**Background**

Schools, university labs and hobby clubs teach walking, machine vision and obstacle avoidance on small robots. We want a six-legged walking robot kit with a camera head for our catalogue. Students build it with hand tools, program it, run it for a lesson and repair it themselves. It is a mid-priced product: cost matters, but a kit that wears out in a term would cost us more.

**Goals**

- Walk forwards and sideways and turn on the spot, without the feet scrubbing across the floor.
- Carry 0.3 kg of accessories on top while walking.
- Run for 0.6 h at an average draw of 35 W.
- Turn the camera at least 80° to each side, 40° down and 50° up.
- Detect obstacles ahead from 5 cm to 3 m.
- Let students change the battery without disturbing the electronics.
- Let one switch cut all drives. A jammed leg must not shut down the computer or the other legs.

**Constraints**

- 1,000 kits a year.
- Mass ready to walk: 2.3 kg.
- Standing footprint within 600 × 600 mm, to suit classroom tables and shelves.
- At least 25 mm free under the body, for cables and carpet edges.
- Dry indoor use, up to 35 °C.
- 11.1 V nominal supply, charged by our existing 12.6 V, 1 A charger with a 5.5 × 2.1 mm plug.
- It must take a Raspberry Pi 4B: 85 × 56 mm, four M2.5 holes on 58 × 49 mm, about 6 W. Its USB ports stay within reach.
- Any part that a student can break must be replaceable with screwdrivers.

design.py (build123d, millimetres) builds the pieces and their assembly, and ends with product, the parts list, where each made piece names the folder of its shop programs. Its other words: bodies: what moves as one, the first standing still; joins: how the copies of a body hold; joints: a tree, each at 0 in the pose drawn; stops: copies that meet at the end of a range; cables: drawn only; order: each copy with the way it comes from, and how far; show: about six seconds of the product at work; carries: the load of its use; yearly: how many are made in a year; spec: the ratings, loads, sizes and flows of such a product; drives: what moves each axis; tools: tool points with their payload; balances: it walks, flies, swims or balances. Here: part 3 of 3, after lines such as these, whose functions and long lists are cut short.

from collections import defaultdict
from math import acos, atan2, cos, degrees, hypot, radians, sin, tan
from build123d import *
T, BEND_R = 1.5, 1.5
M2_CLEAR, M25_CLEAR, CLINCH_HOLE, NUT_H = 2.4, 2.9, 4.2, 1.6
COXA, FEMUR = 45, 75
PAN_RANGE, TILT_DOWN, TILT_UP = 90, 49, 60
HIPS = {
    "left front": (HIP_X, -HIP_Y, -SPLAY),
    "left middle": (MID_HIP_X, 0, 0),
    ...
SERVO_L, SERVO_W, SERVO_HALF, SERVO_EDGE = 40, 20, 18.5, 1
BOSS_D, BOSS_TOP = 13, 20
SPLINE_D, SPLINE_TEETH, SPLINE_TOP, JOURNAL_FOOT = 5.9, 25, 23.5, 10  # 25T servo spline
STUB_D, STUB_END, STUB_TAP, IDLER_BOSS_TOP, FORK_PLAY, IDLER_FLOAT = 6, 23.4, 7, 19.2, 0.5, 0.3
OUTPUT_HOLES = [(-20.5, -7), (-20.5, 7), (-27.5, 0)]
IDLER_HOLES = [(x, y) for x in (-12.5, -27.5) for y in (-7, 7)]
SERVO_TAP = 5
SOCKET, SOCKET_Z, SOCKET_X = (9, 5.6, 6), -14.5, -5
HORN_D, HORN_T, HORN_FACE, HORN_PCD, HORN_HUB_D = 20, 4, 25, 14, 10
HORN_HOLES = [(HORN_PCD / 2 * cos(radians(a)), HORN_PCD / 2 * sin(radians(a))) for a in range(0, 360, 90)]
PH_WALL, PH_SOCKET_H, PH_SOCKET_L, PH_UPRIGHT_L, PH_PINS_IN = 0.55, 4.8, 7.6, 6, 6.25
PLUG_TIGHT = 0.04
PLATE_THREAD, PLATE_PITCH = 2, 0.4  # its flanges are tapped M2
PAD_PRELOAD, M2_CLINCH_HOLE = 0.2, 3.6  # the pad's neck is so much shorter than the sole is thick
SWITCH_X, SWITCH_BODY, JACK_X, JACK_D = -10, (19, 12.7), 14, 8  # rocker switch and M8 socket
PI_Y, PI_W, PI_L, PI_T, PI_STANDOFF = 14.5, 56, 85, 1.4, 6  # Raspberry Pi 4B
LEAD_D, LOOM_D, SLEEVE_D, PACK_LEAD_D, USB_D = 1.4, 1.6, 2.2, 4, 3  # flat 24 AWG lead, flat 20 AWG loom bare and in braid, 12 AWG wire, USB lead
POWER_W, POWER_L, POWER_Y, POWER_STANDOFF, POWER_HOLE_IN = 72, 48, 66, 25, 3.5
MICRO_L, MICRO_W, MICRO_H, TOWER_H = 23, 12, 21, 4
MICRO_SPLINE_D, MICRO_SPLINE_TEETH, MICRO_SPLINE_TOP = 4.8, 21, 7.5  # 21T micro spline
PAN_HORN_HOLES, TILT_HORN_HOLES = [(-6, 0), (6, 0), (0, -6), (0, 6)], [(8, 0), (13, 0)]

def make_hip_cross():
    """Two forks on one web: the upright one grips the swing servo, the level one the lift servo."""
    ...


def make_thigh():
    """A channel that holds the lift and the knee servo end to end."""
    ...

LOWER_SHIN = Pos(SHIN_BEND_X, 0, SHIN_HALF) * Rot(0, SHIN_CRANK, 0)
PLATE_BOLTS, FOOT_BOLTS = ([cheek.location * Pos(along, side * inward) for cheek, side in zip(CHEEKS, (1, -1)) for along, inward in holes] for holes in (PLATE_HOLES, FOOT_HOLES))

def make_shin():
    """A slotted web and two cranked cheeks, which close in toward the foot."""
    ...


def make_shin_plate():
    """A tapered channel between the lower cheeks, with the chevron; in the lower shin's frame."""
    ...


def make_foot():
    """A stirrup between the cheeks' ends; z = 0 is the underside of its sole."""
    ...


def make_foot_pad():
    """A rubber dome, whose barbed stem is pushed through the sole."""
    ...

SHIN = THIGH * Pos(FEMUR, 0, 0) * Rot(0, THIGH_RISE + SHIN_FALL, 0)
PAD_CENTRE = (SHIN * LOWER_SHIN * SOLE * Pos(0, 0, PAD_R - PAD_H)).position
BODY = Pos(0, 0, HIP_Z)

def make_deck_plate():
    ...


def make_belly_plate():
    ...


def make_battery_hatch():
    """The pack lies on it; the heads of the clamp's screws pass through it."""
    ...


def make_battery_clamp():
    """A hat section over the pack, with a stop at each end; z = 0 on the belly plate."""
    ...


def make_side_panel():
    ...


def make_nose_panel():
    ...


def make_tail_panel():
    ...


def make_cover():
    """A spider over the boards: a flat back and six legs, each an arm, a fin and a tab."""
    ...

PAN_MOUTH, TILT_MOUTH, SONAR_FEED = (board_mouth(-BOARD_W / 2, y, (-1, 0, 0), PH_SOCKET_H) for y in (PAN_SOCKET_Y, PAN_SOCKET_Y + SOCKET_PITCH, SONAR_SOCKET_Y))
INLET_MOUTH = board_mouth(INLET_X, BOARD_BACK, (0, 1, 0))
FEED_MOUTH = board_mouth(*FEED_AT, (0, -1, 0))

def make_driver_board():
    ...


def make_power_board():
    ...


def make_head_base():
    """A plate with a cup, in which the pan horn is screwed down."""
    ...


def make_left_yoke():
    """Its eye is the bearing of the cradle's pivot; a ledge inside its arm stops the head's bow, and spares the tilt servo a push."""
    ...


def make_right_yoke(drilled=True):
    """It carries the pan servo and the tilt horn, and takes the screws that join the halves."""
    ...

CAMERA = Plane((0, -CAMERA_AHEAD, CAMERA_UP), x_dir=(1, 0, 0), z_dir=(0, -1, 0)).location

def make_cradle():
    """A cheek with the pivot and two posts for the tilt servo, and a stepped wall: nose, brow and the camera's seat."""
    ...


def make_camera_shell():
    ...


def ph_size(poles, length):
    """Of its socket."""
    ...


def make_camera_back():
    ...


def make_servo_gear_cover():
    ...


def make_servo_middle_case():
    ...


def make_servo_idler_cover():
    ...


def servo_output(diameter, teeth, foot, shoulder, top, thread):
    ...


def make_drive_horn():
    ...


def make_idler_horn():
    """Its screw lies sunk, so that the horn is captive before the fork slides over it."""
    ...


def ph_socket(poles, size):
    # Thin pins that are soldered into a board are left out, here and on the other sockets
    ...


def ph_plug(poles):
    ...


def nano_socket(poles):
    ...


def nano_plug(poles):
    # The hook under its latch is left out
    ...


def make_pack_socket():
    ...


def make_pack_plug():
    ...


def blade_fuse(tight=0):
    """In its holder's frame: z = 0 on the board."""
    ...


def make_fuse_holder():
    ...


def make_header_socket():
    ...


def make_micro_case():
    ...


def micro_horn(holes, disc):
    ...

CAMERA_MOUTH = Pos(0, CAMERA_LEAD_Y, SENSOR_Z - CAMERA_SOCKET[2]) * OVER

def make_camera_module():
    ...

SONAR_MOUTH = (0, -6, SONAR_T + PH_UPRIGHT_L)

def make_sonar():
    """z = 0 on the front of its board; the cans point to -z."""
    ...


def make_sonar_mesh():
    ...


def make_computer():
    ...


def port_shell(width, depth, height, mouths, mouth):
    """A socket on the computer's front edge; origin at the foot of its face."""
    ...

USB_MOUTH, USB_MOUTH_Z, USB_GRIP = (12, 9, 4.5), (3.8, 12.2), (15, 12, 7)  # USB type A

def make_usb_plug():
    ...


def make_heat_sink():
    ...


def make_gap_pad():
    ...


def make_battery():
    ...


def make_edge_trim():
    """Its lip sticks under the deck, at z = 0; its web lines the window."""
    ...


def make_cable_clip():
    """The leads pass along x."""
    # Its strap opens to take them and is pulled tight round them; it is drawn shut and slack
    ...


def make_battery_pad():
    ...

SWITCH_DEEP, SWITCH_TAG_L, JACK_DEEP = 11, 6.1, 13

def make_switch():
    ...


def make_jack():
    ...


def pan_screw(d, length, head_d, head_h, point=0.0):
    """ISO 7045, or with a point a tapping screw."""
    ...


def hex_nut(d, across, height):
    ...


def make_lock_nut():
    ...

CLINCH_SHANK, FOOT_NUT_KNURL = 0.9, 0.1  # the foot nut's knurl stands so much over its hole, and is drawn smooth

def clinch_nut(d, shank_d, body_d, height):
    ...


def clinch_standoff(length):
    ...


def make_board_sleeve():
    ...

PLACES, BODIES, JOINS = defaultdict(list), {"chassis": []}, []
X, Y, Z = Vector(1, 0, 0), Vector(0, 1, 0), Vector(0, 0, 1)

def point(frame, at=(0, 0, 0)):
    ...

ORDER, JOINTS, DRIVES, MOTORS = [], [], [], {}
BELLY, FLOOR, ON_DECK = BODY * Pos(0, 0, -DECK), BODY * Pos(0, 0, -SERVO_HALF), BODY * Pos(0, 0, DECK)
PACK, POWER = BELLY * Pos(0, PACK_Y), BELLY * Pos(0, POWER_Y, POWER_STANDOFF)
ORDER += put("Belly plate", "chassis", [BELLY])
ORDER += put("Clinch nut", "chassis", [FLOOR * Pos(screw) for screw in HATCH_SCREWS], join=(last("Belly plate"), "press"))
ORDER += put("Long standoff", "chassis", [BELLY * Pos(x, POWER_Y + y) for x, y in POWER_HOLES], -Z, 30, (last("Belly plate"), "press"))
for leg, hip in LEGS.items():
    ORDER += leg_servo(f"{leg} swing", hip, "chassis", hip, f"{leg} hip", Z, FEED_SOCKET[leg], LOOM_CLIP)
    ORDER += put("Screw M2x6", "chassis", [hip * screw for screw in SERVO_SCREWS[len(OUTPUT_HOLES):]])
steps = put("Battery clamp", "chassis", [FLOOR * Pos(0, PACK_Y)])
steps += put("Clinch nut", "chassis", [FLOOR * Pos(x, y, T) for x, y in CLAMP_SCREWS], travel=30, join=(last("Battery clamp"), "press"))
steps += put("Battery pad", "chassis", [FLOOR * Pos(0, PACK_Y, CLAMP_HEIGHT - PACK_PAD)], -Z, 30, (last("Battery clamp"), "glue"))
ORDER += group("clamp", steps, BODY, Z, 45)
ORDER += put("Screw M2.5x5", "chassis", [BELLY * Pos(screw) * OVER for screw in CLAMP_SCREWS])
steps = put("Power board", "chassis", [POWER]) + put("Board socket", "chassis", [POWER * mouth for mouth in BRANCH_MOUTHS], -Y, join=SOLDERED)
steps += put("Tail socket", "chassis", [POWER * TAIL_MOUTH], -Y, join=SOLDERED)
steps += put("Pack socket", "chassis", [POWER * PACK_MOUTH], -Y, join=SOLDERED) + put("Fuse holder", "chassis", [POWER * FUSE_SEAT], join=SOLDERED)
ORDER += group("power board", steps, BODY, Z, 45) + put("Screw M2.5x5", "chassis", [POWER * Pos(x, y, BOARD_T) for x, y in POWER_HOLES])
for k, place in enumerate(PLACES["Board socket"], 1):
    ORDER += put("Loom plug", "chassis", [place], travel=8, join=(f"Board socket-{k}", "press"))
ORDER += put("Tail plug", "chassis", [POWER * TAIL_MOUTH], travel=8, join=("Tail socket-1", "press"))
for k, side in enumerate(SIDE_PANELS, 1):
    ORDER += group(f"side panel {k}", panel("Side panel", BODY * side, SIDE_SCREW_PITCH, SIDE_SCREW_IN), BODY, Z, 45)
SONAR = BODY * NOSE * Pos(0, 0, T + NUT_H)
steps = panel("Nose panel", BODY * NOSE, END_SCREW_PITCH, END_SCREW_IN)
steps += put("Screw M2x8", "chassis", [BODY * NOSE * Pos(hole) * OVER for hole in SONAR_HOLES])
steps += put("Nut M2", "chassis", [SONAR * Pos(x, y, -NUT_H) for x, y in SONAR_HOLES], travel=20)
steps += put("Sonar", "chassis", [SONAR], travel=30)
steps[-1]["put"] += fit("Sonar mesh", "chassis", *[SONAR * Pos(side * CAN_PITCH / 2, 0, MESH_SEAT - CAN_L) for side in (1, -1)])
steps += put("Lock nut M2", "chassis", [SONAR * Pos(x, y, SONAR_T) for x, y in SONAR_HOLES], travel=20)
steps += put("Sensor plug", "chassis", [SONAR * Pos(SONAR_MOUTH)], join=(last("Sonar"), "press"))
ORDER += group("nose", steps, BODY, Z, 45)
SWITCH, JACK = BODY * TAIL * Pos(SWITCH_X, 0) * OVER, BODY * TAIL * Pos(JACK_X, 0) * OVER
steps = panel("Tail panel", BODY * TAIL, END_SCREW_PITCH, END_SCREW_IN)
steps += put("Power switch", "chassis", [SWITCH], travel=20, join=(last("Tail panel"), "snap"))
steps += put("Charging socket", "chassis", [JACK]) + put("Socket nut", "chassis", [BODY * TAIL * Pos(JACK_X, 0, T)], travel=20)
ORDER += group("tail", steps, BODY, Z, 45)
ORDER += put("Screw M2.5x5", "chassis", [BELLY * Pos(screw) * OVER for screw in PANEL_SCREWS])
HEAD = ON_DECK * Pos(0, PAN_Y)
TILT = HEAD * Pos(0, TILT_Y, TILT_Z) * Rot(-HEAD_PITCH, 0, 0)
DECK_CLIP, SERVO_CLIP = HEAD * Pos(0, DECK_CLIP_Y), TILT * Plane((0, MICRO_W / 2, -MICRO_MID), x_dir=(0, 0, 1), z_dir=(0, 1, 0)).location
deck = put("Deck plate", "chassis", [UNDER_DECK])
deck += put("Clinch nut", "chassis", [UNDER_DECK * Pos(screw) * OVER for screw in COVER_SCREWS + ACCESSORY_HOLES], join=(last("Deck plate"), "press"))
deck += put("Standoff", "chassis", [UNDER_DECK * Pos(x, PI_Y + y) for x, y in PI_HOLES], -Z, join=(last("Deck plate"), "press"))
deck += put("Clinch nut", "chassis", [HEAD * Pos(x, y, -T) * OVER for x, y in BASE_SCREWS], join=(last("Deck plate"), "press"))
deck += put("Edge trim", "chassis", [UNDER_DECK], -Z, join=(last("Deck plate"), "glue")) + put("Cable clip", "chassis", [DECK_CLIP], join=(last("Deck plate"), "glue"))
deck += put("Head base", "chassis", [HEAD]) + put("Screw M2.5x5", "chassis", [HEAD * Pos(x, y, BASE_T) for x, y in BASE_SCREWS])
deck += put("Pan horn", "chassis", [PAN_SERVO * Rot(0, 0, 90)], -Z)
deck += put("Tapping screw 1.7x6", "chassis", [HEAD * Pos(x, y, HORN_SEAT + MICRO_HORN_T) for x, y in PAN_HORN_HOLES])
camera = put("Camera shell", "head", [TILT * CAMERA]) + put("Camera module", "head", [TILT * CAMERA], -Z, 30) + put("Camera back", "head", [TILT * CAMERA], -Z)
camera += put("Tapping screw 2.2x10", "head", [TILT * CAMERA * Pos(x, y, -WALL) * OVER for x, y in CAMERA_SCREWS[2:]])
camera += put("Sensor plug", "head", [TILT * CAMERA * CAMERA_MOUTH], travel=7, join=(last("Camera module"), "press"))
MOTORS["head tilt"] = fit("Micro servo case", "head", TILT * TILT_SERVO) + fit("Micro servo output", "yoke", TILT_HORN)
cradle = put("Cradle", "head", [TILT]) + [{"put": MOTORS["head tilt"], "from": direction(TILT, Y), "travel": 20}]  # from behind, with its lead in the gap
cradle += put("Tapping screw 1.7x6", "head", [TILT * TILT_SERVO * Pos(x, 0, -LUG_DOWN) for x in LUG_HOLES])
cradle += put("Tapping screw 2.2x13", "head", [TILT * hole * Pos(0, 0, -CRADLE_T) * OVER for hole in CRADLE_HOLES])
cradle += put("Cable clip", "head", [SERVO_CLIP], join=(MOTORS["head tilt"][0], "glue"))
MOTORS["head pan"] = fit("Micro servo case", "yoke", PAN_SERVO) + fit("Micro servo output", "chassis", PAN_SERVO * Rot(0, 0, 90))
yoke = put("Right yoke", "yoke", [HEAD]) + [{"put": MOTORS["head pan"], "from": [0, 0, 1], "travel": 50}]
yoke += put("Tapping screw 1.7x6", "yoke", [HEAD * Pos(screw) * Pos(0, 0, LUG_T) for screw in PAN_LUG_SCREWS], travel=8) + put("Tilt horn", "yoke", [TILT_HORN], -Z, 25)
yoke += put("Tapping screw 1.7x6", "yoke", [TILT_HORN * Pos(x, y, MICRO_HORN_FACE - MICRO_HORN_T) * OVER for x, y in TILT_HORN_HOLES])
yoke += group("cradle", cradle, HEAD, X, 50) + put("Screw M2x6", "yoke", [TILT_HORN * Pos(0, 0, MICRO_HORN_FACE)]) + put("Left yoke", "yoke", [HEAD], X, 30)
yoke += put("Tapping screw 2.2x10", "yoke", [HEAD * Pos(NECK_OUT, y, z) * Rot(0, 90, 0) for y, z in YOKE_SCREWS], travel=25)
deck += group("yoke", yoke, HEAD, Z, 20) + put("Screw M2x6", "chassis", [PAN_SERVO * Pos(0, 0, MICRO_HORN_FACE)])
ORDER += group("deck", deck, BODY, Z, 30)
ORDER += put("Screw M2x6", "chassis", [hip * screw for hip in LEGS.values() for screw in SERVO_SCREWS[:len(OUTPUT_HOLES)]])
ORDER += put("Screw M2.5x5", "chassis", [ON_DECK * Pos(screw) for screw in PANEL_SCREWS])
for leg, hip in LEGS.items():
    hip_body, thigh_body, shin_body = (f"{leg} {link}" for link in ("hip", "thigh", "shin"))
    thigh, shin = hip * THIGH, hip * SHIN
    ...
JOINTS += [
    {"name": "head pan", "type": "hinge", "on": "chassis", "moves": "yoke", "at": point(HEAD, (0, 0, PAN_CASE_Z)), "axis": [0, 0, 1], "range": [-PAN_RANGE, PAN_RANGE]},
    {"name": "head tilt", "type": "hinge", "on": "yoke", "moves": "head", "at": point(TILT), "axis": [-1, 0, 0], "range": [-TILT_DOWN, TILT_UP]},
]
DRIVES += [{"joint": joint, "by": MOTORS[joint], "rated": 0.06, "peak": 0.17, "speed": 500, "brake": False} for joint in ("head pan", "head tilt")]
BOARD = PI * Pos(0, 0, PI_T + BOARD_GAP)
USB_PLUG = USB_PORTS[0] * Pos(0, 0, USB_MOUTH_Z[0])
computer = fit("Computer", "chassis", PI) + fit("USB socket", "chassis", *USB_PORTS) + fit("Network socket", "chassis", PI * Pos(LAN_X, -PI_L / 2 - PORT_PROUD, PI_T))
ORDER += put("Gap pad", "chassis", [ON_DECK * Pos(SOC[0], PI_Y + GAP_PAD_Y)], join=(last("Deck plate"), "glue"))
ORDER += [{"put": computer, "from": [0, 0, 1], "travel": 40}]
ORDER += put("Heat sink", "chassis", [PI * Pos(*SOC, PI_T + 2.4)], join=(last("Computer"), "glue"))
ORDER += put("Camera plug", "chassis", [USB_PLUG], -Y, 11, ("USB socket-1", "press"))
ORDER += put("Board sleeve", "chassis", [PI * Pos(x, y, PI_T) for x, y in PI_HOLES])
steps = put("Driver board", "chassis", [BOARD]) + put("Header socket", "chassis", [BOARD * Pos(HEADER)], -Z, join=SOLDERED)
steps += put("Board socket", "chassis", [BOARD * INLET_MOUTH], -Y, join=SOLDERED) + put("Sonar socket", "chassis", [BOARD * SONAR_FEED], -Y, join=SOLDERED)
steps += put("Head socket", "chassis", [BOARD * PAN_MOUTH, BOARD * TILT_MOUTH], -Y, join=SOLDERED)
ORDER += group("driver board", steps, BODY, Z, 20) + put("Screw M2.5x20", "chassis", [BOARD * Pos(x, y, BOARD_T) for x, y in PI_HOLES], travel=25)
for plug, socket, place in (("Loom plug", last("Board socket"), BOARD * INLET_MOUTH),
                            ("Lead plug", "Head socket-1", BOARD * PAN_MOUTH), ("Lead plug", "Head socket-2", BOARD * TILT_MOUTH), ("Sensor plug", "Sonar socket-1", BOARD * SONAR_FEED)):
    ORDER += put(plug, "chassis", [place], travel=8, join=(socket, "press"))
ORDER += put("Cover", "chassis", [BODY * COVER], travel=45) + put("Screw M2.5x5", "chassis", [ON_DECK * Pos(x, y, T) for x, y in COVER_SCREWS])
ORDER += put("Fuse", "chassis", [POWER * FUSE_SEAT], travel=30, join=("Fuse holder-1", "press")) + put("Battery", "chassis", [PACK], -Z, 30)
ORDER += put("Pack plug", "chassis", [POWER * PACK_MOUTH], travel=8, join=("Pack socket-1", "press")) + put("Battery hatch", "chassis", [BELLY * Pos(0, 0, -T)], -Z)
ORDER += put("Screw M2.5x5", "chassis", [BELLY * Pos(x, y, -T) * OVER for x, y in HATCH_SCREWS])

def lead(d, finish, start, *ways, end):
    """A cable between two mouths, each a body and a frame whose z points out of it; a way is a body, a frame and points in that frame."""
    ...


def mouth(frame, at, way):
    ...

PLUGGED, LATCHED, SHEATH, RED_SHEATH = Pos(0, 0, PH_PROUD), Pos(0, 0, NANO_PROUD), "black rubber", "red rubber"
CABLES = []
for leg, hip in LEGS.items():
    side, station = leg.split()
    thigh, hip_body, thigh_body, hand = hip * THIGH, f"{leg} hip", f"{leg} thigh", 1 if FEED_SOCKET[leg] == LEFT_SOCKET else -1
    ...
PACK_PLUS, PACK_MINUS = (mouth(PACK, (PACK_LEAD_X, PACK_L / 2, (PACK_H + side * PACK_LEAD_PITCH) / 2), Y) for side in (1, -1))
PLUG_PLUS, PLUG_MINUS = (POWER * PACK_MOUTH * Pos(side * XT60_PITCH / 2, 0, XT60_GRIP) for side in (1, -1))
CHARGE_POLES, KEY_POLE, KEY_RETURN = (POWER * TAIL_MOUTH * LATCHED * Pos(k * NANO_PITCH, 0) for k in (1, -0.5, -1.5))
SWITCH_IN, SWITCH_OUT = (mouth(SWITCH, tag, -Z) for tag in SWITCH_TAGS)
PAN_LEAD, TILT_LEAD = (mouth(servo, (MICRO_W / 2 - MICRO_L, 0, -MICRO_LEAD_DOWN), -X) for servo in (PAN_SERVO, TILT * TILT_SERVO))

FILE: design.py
CABLES += [
    # The pack's own leads lie in a loop, long enough to plug it in once it lies in its clamp, and low enough to clear the leg sockets' pins
    lead(PACK_LEAD_D, RED_SHEATH, ("chassis", PACK_PLUS), ("chassis", BODY, (2.5, 47, -4), (26, 49, -4), (29.5, 62.5, -4)), end=("chassis", PLUG_PLUS)),
    lead(PACK_LEAD_D, SHEATH, ("chassis", PACK_MINUS), ("chassis", BODY, (-1.5, 46.5, -14.5), (12.5, 46.5, -16), (23.5, 50, -13.5)), end=("chassis", PLUG_MINUS)),
    lead(LEAD_D, RED_SHEATH, ("chassis", KEY_POLE), ("chassis", BODY, (7.5, 101.5, 5.5), (3, 95.5, 0), (0.5, 93.5, 0)), end=("chassis", SWITCH_IN)),
    lead(LEAD_D, SHEATH, ("chassis", KEY_RETURN), ("chassis", BODY, (4, 101.5, 8), (-2.5, 98, 5.5), (-9.5, 93, 2)), end=("chassis", SWITCH_OUT)),
    lead(LEAD_D, SHEATH, ("chassis", CHARGE_POLES), ("chassis", BODY, (18.5, 101.5, 8.5), (23, 99.5, 4), (18, 97, 0)), end=("chassis", mouth(JACK, (0, 0, -JACK_DEEP), -Z))),
    lead(LOOM_D, SHEATH, ("chassis", POWER * FEED_MOUTH * LATCHED), ("chassis", BODY, (18, 31, 11.5), (28, 36.5, 15), (24, 51, 15), (17, 62.5, 15.5), (6, 76, 35), (-8, 78, 40.5)),
         end=("chassis", BOARD * INLET_MOUTH * LATCHED)),
    lead(LEAD_D, SHEATH, ("chassis", BOARD * SONAR_FEED * PLUGGED), ("chassis", BODY, (-37.5, 28, 36), (-38.5, 39, 29), (-37.5, 47, 19), (-39, 40, 9), (-34, -50, 0), (-26, -78, -3), (-6, -92, -6)),
         end=("chassis", SONAR * Pos(SONAR_MOUTH) * PLUGGED)),
    # The head servos' leads share a clip on the deck, the camera's has one on the tilt servo; their loops allow half a turn of pan
    lead(LEAD_D, SHEATH, ("chassis", BOARD * PAN_MOUTH * PLUGGED), ("chassis", HEAD, (-38, 82, 17), (-30, 65, 4), (-21, 55, 2)), ("chassis", DECK_CLIP, (-4, 0, 1.8), (5, 0, 1.8)),
         ("chassis", HEAD, (21, 45, 3), (29, 32, 6)), ("yoke", HEAD, (17, 29, 23), (5, 25, 30)), end=("yoke", PAN_LEAD)),
    lead(LEAD_D, SHEATH, ("chassis", BOARD * TILT_MOUTH * PLUGGED), ("chassis", HEAD, (-38, 91, 18), (-34, 67, 3), (-15, 49, 4)), ("chassis", DECK_CLIP, (-4, 0, 3.4), (5, 0, 3.4)),
         ("chassis", HEAD, (23, 47, 6), (35, 38, 11), (24, 38, 25)), ("head", TILT, (17, 18, 0), (11, 13, 13), (9, 5, 21.5)), end=("head", TILT_LEAD)),
    lead(USB_D, SHEATH, ("head", TILT * CAMERA * CAMERA_MOUTH * PLUGGED), ("head", TILT, (0, 8, 43)), ("head", SERVO_CLIP, (9, 0, 2.6), (-5, 0, 2.6)),
         ("yoke", HEAD, (8, 30, 37)), ("chassis", HEAD, (18, 35, 18), (12, 33, 6), (-9, 26, 5)), end=("chassis", mouth(USB_PLUG, (0, -USB_GRIP[1], 0), -Y))),
]

if __name__ == "__main__":
    shapes = {
        "Belly plate": make_belly_plate(), "Deck plate": make_deck_plate(), "Side panel": make_side_panel(), "Nose panel": make_nose_panel(),
        "Tail panel": make_tail_panel(), "Cover": make_cover(), "Battery clamp": make_battery_clamp(), "Battery pad": make_battery_pad(), "Battery hatch": make_battery_hatch(),
        "Hip cross": make_hip_cross(), "Thigh": make_thigh(), "Shin": make_shin(), "Shin plate": make_shin_plate(), "Foot": make_foot(), "Foot pad": make_foot_pad(),
        "Head base": make_head_base(), "Left yoke": make_left_yoke(), "Right yoke": make_right_yoke(), "Cradle": make_cradle(),
        "Camera shell": make_camera_shell(), "Camera back": make_camera_back(), "Driver board": make_driver_board(), "Power board": make_power_board(),
        "Servo gear cover": make_servo_gear_cover(), "Servo middle case": make_servo_middle_case(), "Servo idler cover": make_servo_idler_cover(),
        "Servo output": servo_output(SPLINE_D, SPLINE_TEETH, JOURNAL_FOOT, BOSS_TOP, SPLINE_TOP, 3),
        "Drive horn": make_drive_horn(), "Idler horn": make_idler_horn(), "Servo socket": ph_socket(3, SOCKET), "Lead plug": ph_plug(3),
        "Board socket": nano_socket(3), "Loom plug": nano_plug(3), "Tail socket": nano_socket(4), "Tail plug": nano_plug(4),
        "Sonar socket": ph_socket(4, ph_size(4, PH_SOCKET_L)), "Sensor plug": ph_plug(4), "Header socket": make_header_socket(),
        "Micro servo case": make_micro_case(), "Micro servo output": servo_output(MICRO_SPLINE_D, MICRO_SPLINE_TEETH, -3, TOWER_H, MICRO_SPLINE_TOP, 2),
        "Pan horn": micro_horn(PAN_HORN_HOLES, disc=True), "Tilt horn": micro_horn(TILT_HORN_HOLES, disc=False),
        "Camera module": make_camera_module(), "Camera plug": make_usb_plug(), "Sonar": make_sonar(), "Sonar mesh": make_sonar_mesh(),
        "Computer": make_computer(), "Heat sink": make_heat_sink(), "Gap pad": make_gap_pad(),
        "USB socket": port_shell(13.3, 17.5, 16, USB_MOUTH_Z, USB_MOUTH), "Network socket": port_shell(16, 21.3, 13.5, [6.5], (11.8, 14, 8.5)),
        "Head socket": ph_socket(3, ph_size(3, PH_SOCKET_L)), "Pack socket": make_pack_socket(), "Pack plug": make_pack_plug(),
        "Fuse holder": make_fuse_holder(), "Fuse": blade_fuse(PLUG_TIGHT), "Edge trim": make_edge_trim(), "Cable clip": make_cable_clip(),
        "Battery": make_battery(), "Power switch": make_switch(), "Charging socket": make_jack(), "Socket nut": hex_nut(JACK_D, 13, 4),
        "Screw M2x6": pan_screw(2, 6, 4, 1.6), "Screw M2x8": pan_screw(2, 8, 4, 1.6),
        "Screw M2.5x5": pan_screw(2.5, 5, 5, 2.1), "Screw M2.5x20": pan_screw(2.5, 20, 5, 2.1), "Horn screw": pan_screw(3, 6, 7.5, 2.35), "Idler screw": pan_screw(3, 6, 7, 1),
        "Tapping screw 1.7x6": pan_screw(1.7, 6, 3.2, 1.4, 1.36), "Tapping screw 2.2x10": pan_screw(2.2, 10, 4.2, 1.8, 1.76),
        "Tapping screw 2.2x13": pan_screw(2.2, 13, 4.2, 1.8, 1.76),
        "Nut M2": hex_nut(2, 4, NUT_H), "Lock nut M2": make_lock_nut(), "Clinch nut": clinch_nut(2.5, CLINCH_HOLE, 6.3, 1.5), "Foot nut": clinch_nut(2, M2_CLINCH_HOLE + FOOT_NUT_KNURL, 4.4, NUT_H),
        "Standoff": clinch_standoff(PI_STANDOFF), "Long standoff": clinch_standoff(POWER_STANDOFF), "Board sleeve": make_board_sleeve(),
    }

    def copies(piece):
        return [place * shapes[piece] for place in PLACES[piece]]

    assembly = Compound(children=[
        *copies("Belly plate"),  # Belly plate
        *copies("Deck plate"),  # Deck plate
        *copies("Side panel"),  # Side panel
        *copies("Nose panel"),  # Nose panel
        *copies("Tail panel"),  # Tail panel
        *copies("Cover"),  # Cover
        *copies("Battery clamp"),  # Battery clamp
        *copies("Battery pad"),  # Battery pad
        *copies("Battery hatch"),  # Battery hatch
        *copies("Hip cross"),  # Hip cross
        *copies("Thigh"),  # Thigh
        *copies("Shin"),  # Shin
        *copies("Shin plate"),  # Shin plate
        *copies("Foot"),  # Foot
        *copies("Foot pad"),  # Foot pad
        *copies("Head base"),  # Head base
        *copies("Left yoke"),  # Left yoke
        *copies("Right yoke"),  # Right yoke
        *copies("Cradle"),  # Cradle
        *copies("Camera shell"),  # Camera shell
        *copies("Camera back"),  # Camera back
        *copies("Driver board"),  # Driver board
        *copies("Power board"),  # Power board
        *copies("Servo gear cover"),  # Servo gear cover
        *copies("Servo middle case"),  # Servo middle case
        *copies("Servo idler cover"),  # Servo idler cover
        *copies("Servo output"),  # Servo output
        *copies("Drive horn"),  # Drive horn
        *copies("Idler horn"),  # Idler horn
        *copies("Servo socket"),  # Servo socket
        *copies("Lead plug"),  # Lead plug
        *copies("Board socket"),  # Board socket
        *copies("Loom plug"),  # Loom plug
        *copies("Tail socket"),  # Tail socket
        *copies("Tail plug"),  # Tail plug
        *copies("Sonar socket"),  # Sonar socket
        *copies("Sensor plug"),  # Sensor plug
        *copies("Header socket"),  # Header socket
        *copies("Head socket"),  # Head socket
        *copies("Pack plug"),  # Pack plug
        *copies("Pack socket"),  # Pack socket
        *copies("Fuse holder"),  # Fuse holder
        *copies("Fuse"),  # Fuse
        *copies("Edge trim"),  # Edge trim
        *copies("Cable clip"),  # Cable clip
        *copies("Micro servo case"),  # Micro servo case
        *copies("Micro servo output"),  # Micro servo output
        *copies("Pan horn"),  # Pan horn
        *copies("Tilt horn"),  # Tilt horn
        *copies("Camera module"),  # Camera module
        *copies("Camera plug"),  # Camera plug
        *copies("Sonar"),  # Sonar
        *copies("Sonar mesh"),  # Sonar mesh
        *copies("Computer"),  # Computer
        *copies("Heat sink"),  # Heat sink
        *copies("Gap pad"),  # Gap pad
        *copies("USB socket"),  # USB socket
        *copies("Network socket"),  # Network socket
        *copies("Battery"),  # Battery
        *copies("Power switch"),  # Power switch
        *copies("Charging socket"),  # Charging socket
        *copies("Socket nut"),  # Socket nut
        *copies("Screw M2x6"),  # Screw M2x6
        *copies("Screw M2x8"),  # Screw M2x8
        *copies("Screw M2.5x5"),  # Screw M2.5x5
        *copies("Screw M2.5x20"),  # Screw M2.5x20
        *copies("Horn screw"),  # Horn screw
        *copies("Idler screw"),  # Idler screw
        *copies("Tapping screw 1.7x6"),  # Tapping screw 1.7x6
        *copies("Tapping screw 2.2x10"),  # Tapping screw 2.2x10
        *copies("Tapping screw 2.2x13"),  # Tapping screw 2.2x13
        *copies("Nut M2"),  # Nut M2
        *copies("Lock nut M2"),  # Lock nut M2
        *copies("Clinch nut"),  # Clinch nut
        *copies("Foot nut"),  # Foot nut
        *copies("Standoff"),  # Standoff
        *copies("Long standoff"),  # Long standoff
        *copies("Board sleeve"),  # Board sleeve
    ])

GREY, BLACK, SCREW_BLACK = "#5c5e61 anodised aluminium", "#1e1f21 plastic", "blackened steel"
LEG_SERVO = "serial bus servo LX-224HV, 11.1 V, 2.0 N m, 0.18 s per 60 deg, two shafts"
MICRO_SERVO = "micro servo LFD-01M, 5 V, 0.17 N m, metal gears, lead with a PH plug"
SONAR_UNIT = "ultrasonic sensor of the HC-SR04 pattern with a PH socket, 5 V, 2 to 400 cm"
COMPUTER = "Raspberry Pi 4B, 5 V 6 W"


def made(piece, material, finish):
    return {piece: {"folder": piece.lower().replace(" ", "_"), "material": material, "finish": finish}}


def thread(d, pitch, start, end, male=False):
    return {"male": male, "d": d, "pitch": pitch, "from": list(start), "to": list(end)}


def tapped_m2(holes, top, bottom):
    return [thread(2, 0.4, (x, y, top), (x, y, bottom)) for x, y in holes]


PIECES = {}
for piece in ("Belly plate", "Deck plate", "Side panel", "Nose panel", "Tail panel", "Cover", "Battery clamp", "Battery hatch", "Hip cross", "Thigh", "Shin", "Shin plate", "Foot"):
    PIECES |= made(piece, "aluminium 5052-H32", GREY)
for piece in ("Head base", "Left yoke", "Right yoke", "Cradle", "Camera shell", "Camera back"):
    PIECES |= made(piece, "ABS", BLACK)
PIECES |= made("Foot pad", "rubber NR", "black rubber") | made("Battery pad", "foam", "black foam")
PIECES |= made("Driver board", "FR4", "#1d3f8f plastic") | made("Power board", "FR4", "#1d3f8f plastic")
for size in ("M2x6", "M2x8", "M2.5x5", "M2.5x20"):  # with a nylon locking patch, which the standard's name leaves out
    PIECES[f"Screw {size}"] = {"bought": f"ISO7045 {size}", "finish": SCREW_BLACK}
for size in ("1.7x6", "2.2x10", "2.2x13"):
    PIECES[f"Tapping screw {size}"] = {"bought": f"TAPPING {size}", "finish": SCREW_BLACK}
PIECES["Shin plate"]["threads"] = [thread(PLATE_THREAD, PLATE_PITCH, *(point(LOWER_SHIN.inverse() * bolt, (0, 0, z)) for z in (0, -T))) for bolt in PLATE_BOLTS]

PIECES |= {
    # A leg servo's motor, gears and board are counted in the grams of its three case parts
    "Servo gear cover": {"bought": LEG_SERVO, "material": "PA6-GF30", "finish": "#2b2c2f plastic", "grams": 23.6, "threads": tapped_m2(OUTPUT_HOLES, SERVO_HALF, SERVO_HALF - SERVO_TAP)},
    "Servo middle case": {"bought": LEG_SERVO, "material": "aluminium 6063-T6", "finish": "#4585ee anodised aluminium", "grams": 27},
    "Servo idler cover": {"bought": LEG_SERVO, "material": "PA6-GF30", "finish": "#2b2c2f plastic", "grams": 6.4,
                          "threads": tapped_m2(IDLER_HOLES, -SERVO_HALF, SERVO_TAP - SERVO_HALF) + [thread(3, 0.5, (0, 0, -STUB_END), (0, 0, STUB_TAP - STUB_END))]},
    "Servo output": {"bought": LEG_SERVO, "material": "steel C45", "finish": "steel", "grams": 2.4, "threads": [thread(3, 0.5, (0, 0, SPLINE_TOP), (0, 0, SPLINE_TOP - 6))]},
    "Drive horn": {"bought": "servo disc horn 25T, 20 mm, 4 x M2 on 14", "material": "aluminium 6061-T6", "finish": "#1e1f21 anodised aluminium", "grams": 3,
                   "threads": tapped_m2(HORN_HOLES, HORN_FACE, HORN_FACE - HORN_T)},
    "Idler horn": {"bought": "servo idler horn, 20 mm, 6 mm bore, 4 x M2 on 14", "material": "PA6-GF30", "finish": BLACK, "grams": 1.5,
                   "threads": tapped_m2(HORN_HOLES, HORN_FACE, HORN_FACE - HORN_T)},
    "Horn screw": {"bought": "collar head screw M3x6, DIN 967, with a nylon locking patch", "material": "stainless steel 304", "finish": "stainless steel", "grams": 0.7, "threads": [thread(3, 0.5, (0, 0, 0), (0, 0, -6), True)]},
    "Servo socket": {"bought": LEG_SERVO, "material": "PA6", "finish": "white plastic", "inside": "dark grey plastic", "grams": 0.2},
    "Idler screw": {"bought": "wafer head screw M3x6, head 7 x 1, with a nylon locking patch", "material": "stainless steel 304", "finish": "stainless steel", "grams": 0.5,
                    "threads": [thread(3, 0.5, (0, 0, 0), (0, 0, -6), True)]},
    "Lead plug": {"bought": "crimp plug JST PHR-3, 3 poles at 2.0, 2 A", "material": "PA6", "finish": "white plastic", "grams": 0.2},
    "Sensor plug": {"bought": "crimp plug JST PHR-4, 4 poles at 2.0, 2 A", "material": "PA6", "finish": "white plastic", "grams": 0.3},
    "Board socket": {"bought": "right-angle header Nano-Fit 105313, 3 poles, 8 A", "material": "PA6", "finish": BLACK, "grams": 0.6},
    "Loom plug": {"bought": "latching crimp plug Nano-Fit 105307, 3 poles, 8 A", "material": "PA6", "finish": BLACK, "grams": 0.7},
    "Tail socket": {"bought": "right-angle header Nano-Fit 105313, 4 poles", "material": "PA6", "finish": BLACK, "grams": 0.8},
    "Tail plug": {"bought": "latching crimp plug Nano-Fit 105307, 4 poles", "material": "PA6", "finish": BLACK, "grams": 0.9},
    "Head socket": {"bought": "right-angle header JST S3B-PH-K, 3 poles at 2.0", "material": "PA6", "finish": "white plastic", "grams": 0.3},
    "Pack plug": {"bought": "plug XT60H-F on the pack's leads, 2 poles, 30 A, 60 A peak", "material": "PA6", "finish": "yellow plastic", "grams": 4},
    "Pack socket": {"bought": "right-angle board socket XT60PW-M, 2 poles, 30 A, 60 A peak", "material": "PA6", "finish": "yellow plastic", "grams": 4},
    "Fuse holder": {"bought": "board holder FLR 178.6165 for ATO blade fuses to 40 A", "material": "PA6", "finish": BLACK, "grams": 3},
    "Fuse": {"bought": "blade fuse ATO 40 A 32 V", "material": "PA6", "finish": "orange plastic", "grams": 1.4},
    "Edge trim": {"bought": "self-adhesive edge trim, L section, cut to length", "material": "PVC", "finish": BLACK, "grams": 1.3},
    "Cable clip": {"bought": "self-adhesive cable clip with a ratchet strap, 10 x 10", "material": "PA6", "finish": BLACK, "grams": 0.2},
    "Sonar socket": {"bought": "right-angle header JST S4B-PH-K, 4 poles at 2.0", "material": "PA6", "finish": "white plastic", "grams": 0.4},
    "Header socket": {"bought": "socket strip, 2 x 20 poles at 2.54, 8.5 high", "material": "PBT-GF30", "finish": BLACK, "grams": 3.2},
    "Micro servo case": {"bought": MICRO_SERVO, "material": "PC", "finish": "#2b2c2f plastic", "grams": 12},
    "Micro servo output": {"bought": MICRO_SERVO, "material": "brass C360", "finish": "brass", "grams": 1.5, "threads": tapped_m2([(0, 0)], MICRO_SPLINE_TOP, MICRO_SPLINE_TOP - 6)},
    "Pan horn": {"bought": "micro servo disc horn 21T", "material": "acetal (POM)", "finish": BLACK, "grams": 0.6},
    "Tilt horn": {"bought": "micro servo arm horn 21T", "material": "acetal (POM)", "finish": BLACK, "grams": 0.3},
    "Camera module": {"bought": "USB camera module 30 x 30, 640 x 480, M12 lens, 5 V 0.5 W", "material": "FR4", "finish": "#101012 plastic", "grams": 9},
    "Camera plug": {"bought": "USB type A plug, moulded on the camera's lead", "material": "PVC", "finish": BLACK, "grams": 4},
    "Sonar": {"bought": SONAR_UNIT, "material": "FR4", "finish": "aluminium", "inside": "dark grey plastic", "grams": 8.8},
    "Sonar mesh": {"bought": SONAR_UNIT, "material": "PA6", "finish": "#2b2c2f plastic", "grams": 0.1},
    "Computer": {"bought": COMPUTER, "material": "FR4", "finish": "#1f7a3f plastic", "grams": 29},
    "USB socket": {"bought": COMPUTER, "material": "steel DC01", "finish": "nickel", "inside": "blue plastic", "grams": 5.5},
    "Network socket": {"bought": COMPUTER, "material": "steel DC01", "finish": "nickel", "inside": "black plastic", "grams": 6},
    "Heat sink": {"bought": "self-adhesive heat sink 14 x 14", "material": "aluminium 6063-T6", "finish": "aluminium", "grams": 2},
    "Gap pad": {"bought": "soft thermal gap pad 30 x 40 x 5, 3 W/mK, one side self-adhesive", "material": "silicone", "finish": "grey rubber", "grams": 17},
    "Battery": {"bought": "lithium polymer pack 3S 11.1 V 2500 mAh 30C, cased, with 60 A protection, balancer, thermistor and 12 AWG leads", "material": "PVC", "finish": "#1c5f9c plastic", "grams": 185},
    "Power switch": {"bought": "snap-in rocker switch for an opening of 19.2 x 12.9, 12 V 3 A", "material": "PA6", "finish": BLACK, "grams": 4},
    "Charging socket": {"bought": "JACK 5.5x2.1", "finish": BLACK},
    "Socket nut": {"bought": "ISO4035 M8x1"},
    "Nut M2": {"bought": "ISO4032 M2", "finish": SCREW_BLACK},
    "Lock nut M2": {"bought": "ISO10511 M2", "finish": SCREW_BLACK},
    "Clinch nut": {"bought": "CLINCH M2.5"},
    "Foot nut": {"bought": "miniature self-clinching nut M2, for a 3.6 hole", "material": "cold-heading steel C10C", "finish": SCREW_BLACK, "grams": 0.2,
                 "threads": [thread(2, 0.4, (0, 0, NUT_H), (0, 0, -CLINCH_SHANK))]},
    "Standoff": {"bought": f"STANDOFF M2.5x{PI_STANDOFF}"},
    "Long standoff": {"bought": f"STANDOFF M2.5x{POWER_STANDOFF}"},
    "Board sleeve": {"bought": "round spacer sleeve 5 x 11, 2.7 bore", "material": "aluminium 6063-T6", "finish": "aluminium", "grams": 0.4},
}

# The tripod gait: three legs swing forward through the air while the other three push back. The robot stands wide only on six feet, where a lift
# servo holds 0.5 N m at most. To walk it draws its feet in to WALK_REACH from the lift axes: with the payload, the lone middle leg of a tripod then
# carries 11.6 N, and its lift servo holds 0.79 to 0.80 N m, less a little for the leg's own weight
TRIPODS = (["left front", "right middle", "left rear"], ["right front", "left middle", "right rear"])
PAIRS = (["left middle", "right middle"], ["left front", "right rear"], ["right front", "left rear"])
STAND_REACH, WALK_REACH, HALF_STRIDE, STEP_UP = PAD_CENTRE.X - COXA, 68, 15, 12
TIBIA = (PAD_CENTRE - SHIN.position).length


def leg_angles(reach, height):
    """The thigh's rise and the angle inside the knee, for a pad so far out from the lift axis and above it."""
    span = hypot(reach, height)
    return (degrees(atan2(height, reach) + acos((FEMUR**2 + span**2 - TIBIA**2) / (2 * FEMUR * span))),
            degrees(acos((FEMUR**2 + TIBIA**2 - span**2) / (2 * FEMUR * TIBIA))))


def feet(legs, reach=WALK_REACH, ahead=0, up=0):
    """The joints' values that set these legs' feet so far out, ahead and above the floor."""
    values = {}
    for leg in legs:
        foot = Vector(COXA + reach, 0) + Vector(0, -ahead).rotate(Axis.Z, -HIPS[leg][2])
        lift, knee = (now - drawn for now, drawn in zip(leg_angles(foot.length - COXA, PAD_CENTRE.Z + up), leg_angles(STAND_REACH, PAD_CENTRE.Z)))
        values |= {f"{leg} swing": degrees(atan2(foot.Y, foot.X)), f"{leg} lift": lift, f"{leg} knee": knee}
    return {joint: round(value, 1) + 0.0 for joint, value in values.items()}


def restep(reach):
    """Two legs at a time, while four stand."""
    return [{"move": move, "seconds": 0.2} for pair in PAIRS for move in (feet(pair, (STAND_REACH + WALK_REACH) / 2, up=STEP_UP), feet(pair, reach))]


def stride(swinging, pushing, start, end, pan):
    """The pushing feet go back from start to end, and the others come forward as far."""
    middle = (start + end) / 2
    return [{"move": feet(swinging, ahead=-middle, up=STEP_UP) | feet(pushing, ahead=middle), "seconds": 0.3},
            {"move": feet(swinging, ahead=-end) | feet(pushing, ahead=end) | {"head pan": pan}, "seconds": 0.3}]


STRIDES = [(0, -HALF_STRIDE, 60), (HALF_STRIDE, -HALF_STRIDE, 0), (HALF_STRIDE, -HALF_STRIDE, -60), (HALF_STRIDE, -HALF_STRIDE, 0), (HALF_STRIDE, 0, 0)]
SHOW = restep(WALK_REACH) + [step for k, sizes in enumerate(STRIDES) for step in stride(TRIPODS[k % 2], TRIPODS[1 - k % 2], *sizes)] + [
    {"move": {"head tilt": -40}, "seconds": 0.4},
    {"move": {"left front lift": 25, "left front knee": 95, "left front swing": -25, "head pan": 30, "head tilt": 25}, "seconds": 0.7},
    {"move": {"left front knee": 55, "left front swing": 20}, "seconds": 0.4},
    {"move": feet(["left front"]) | {"head pan": 0, "head tilt": 0}, "seconds": 0.6},
] + restep(STAND_REACH)

product = {
    "name": "Hexapod spider robot with camera head",
    "yearly": 1000,
    "pieces": PIECES,
    "bodies": BODIES,
    "joins": JOINS,
    "joints": JOINTS,
    "stops": [{"joint": "head tilt", "at": -TILT_DOWN, "between": ["Cradle-1", "Left yoke-1"]}],
    "drives": DRIVES,
    # It has no gripper or tray; accessories are screwed to the deck on both sides of the boards, and their common weight acts midway
    "tools": [{"on": "Deck plate-1", "at": point(ON_DECK), "payload_kg": 0.3}],
    "balances": True,
    # Rails: 11.1 V, 27 A steady (what the branch fuses hold) and 46 A peak (all 18 leg servos stalled, and the converter), from the 75 A pack by its 12 AWG leads and XT60 plug
    # to the power board: a 40 A blade fuse at the inlet, then two 1.4 milliohm MOSFETs side by side, then a self-resetting fuse in each of seven branches.
    # The rocker switch works their gates, and so cuts all drives.
    # Leg servos (2.4 A at stall, each with its own bridge and potentiometer): a 20 AWG loom a leg on an 8 A plug, which bears all three stalled; its
    # fuse holds 4 A, passes their 7.2 A for some seconds at least, and from 8 A lets that leg go alone. A servo's PH plug carries only that servo's current.
    # Driver board: the seventh branch, 3 A, with the servos' data line, which comes from the computer's serial port through the board's bus buffers.
    # 5 V 5 A from its step-down converter to computer, head servos and sonar; 3.3 V 0.2 A from its regulator to the logic.
    # Head servos (0.7 A at stall) and sonar: a lead each from the driver board's controller. Camera: its USB lead to the computer.
    # Charging socket, 12.6 V 1 A: a twin wire to the power board, a 1.5 A self-resetting fuse, and an ideal diode that keeps the open socket dead, ahead of the MOSFETs.
    "cables": CABLES,
    "order": ORDER,
    "show": SHOW,
    "carries": [{"on": ["Deck plate-1"], "newtons": 3}],
    "spec": {"grams": 2300, "volts": 11.1, "watts": 35, "run_hours": 0.6},
}
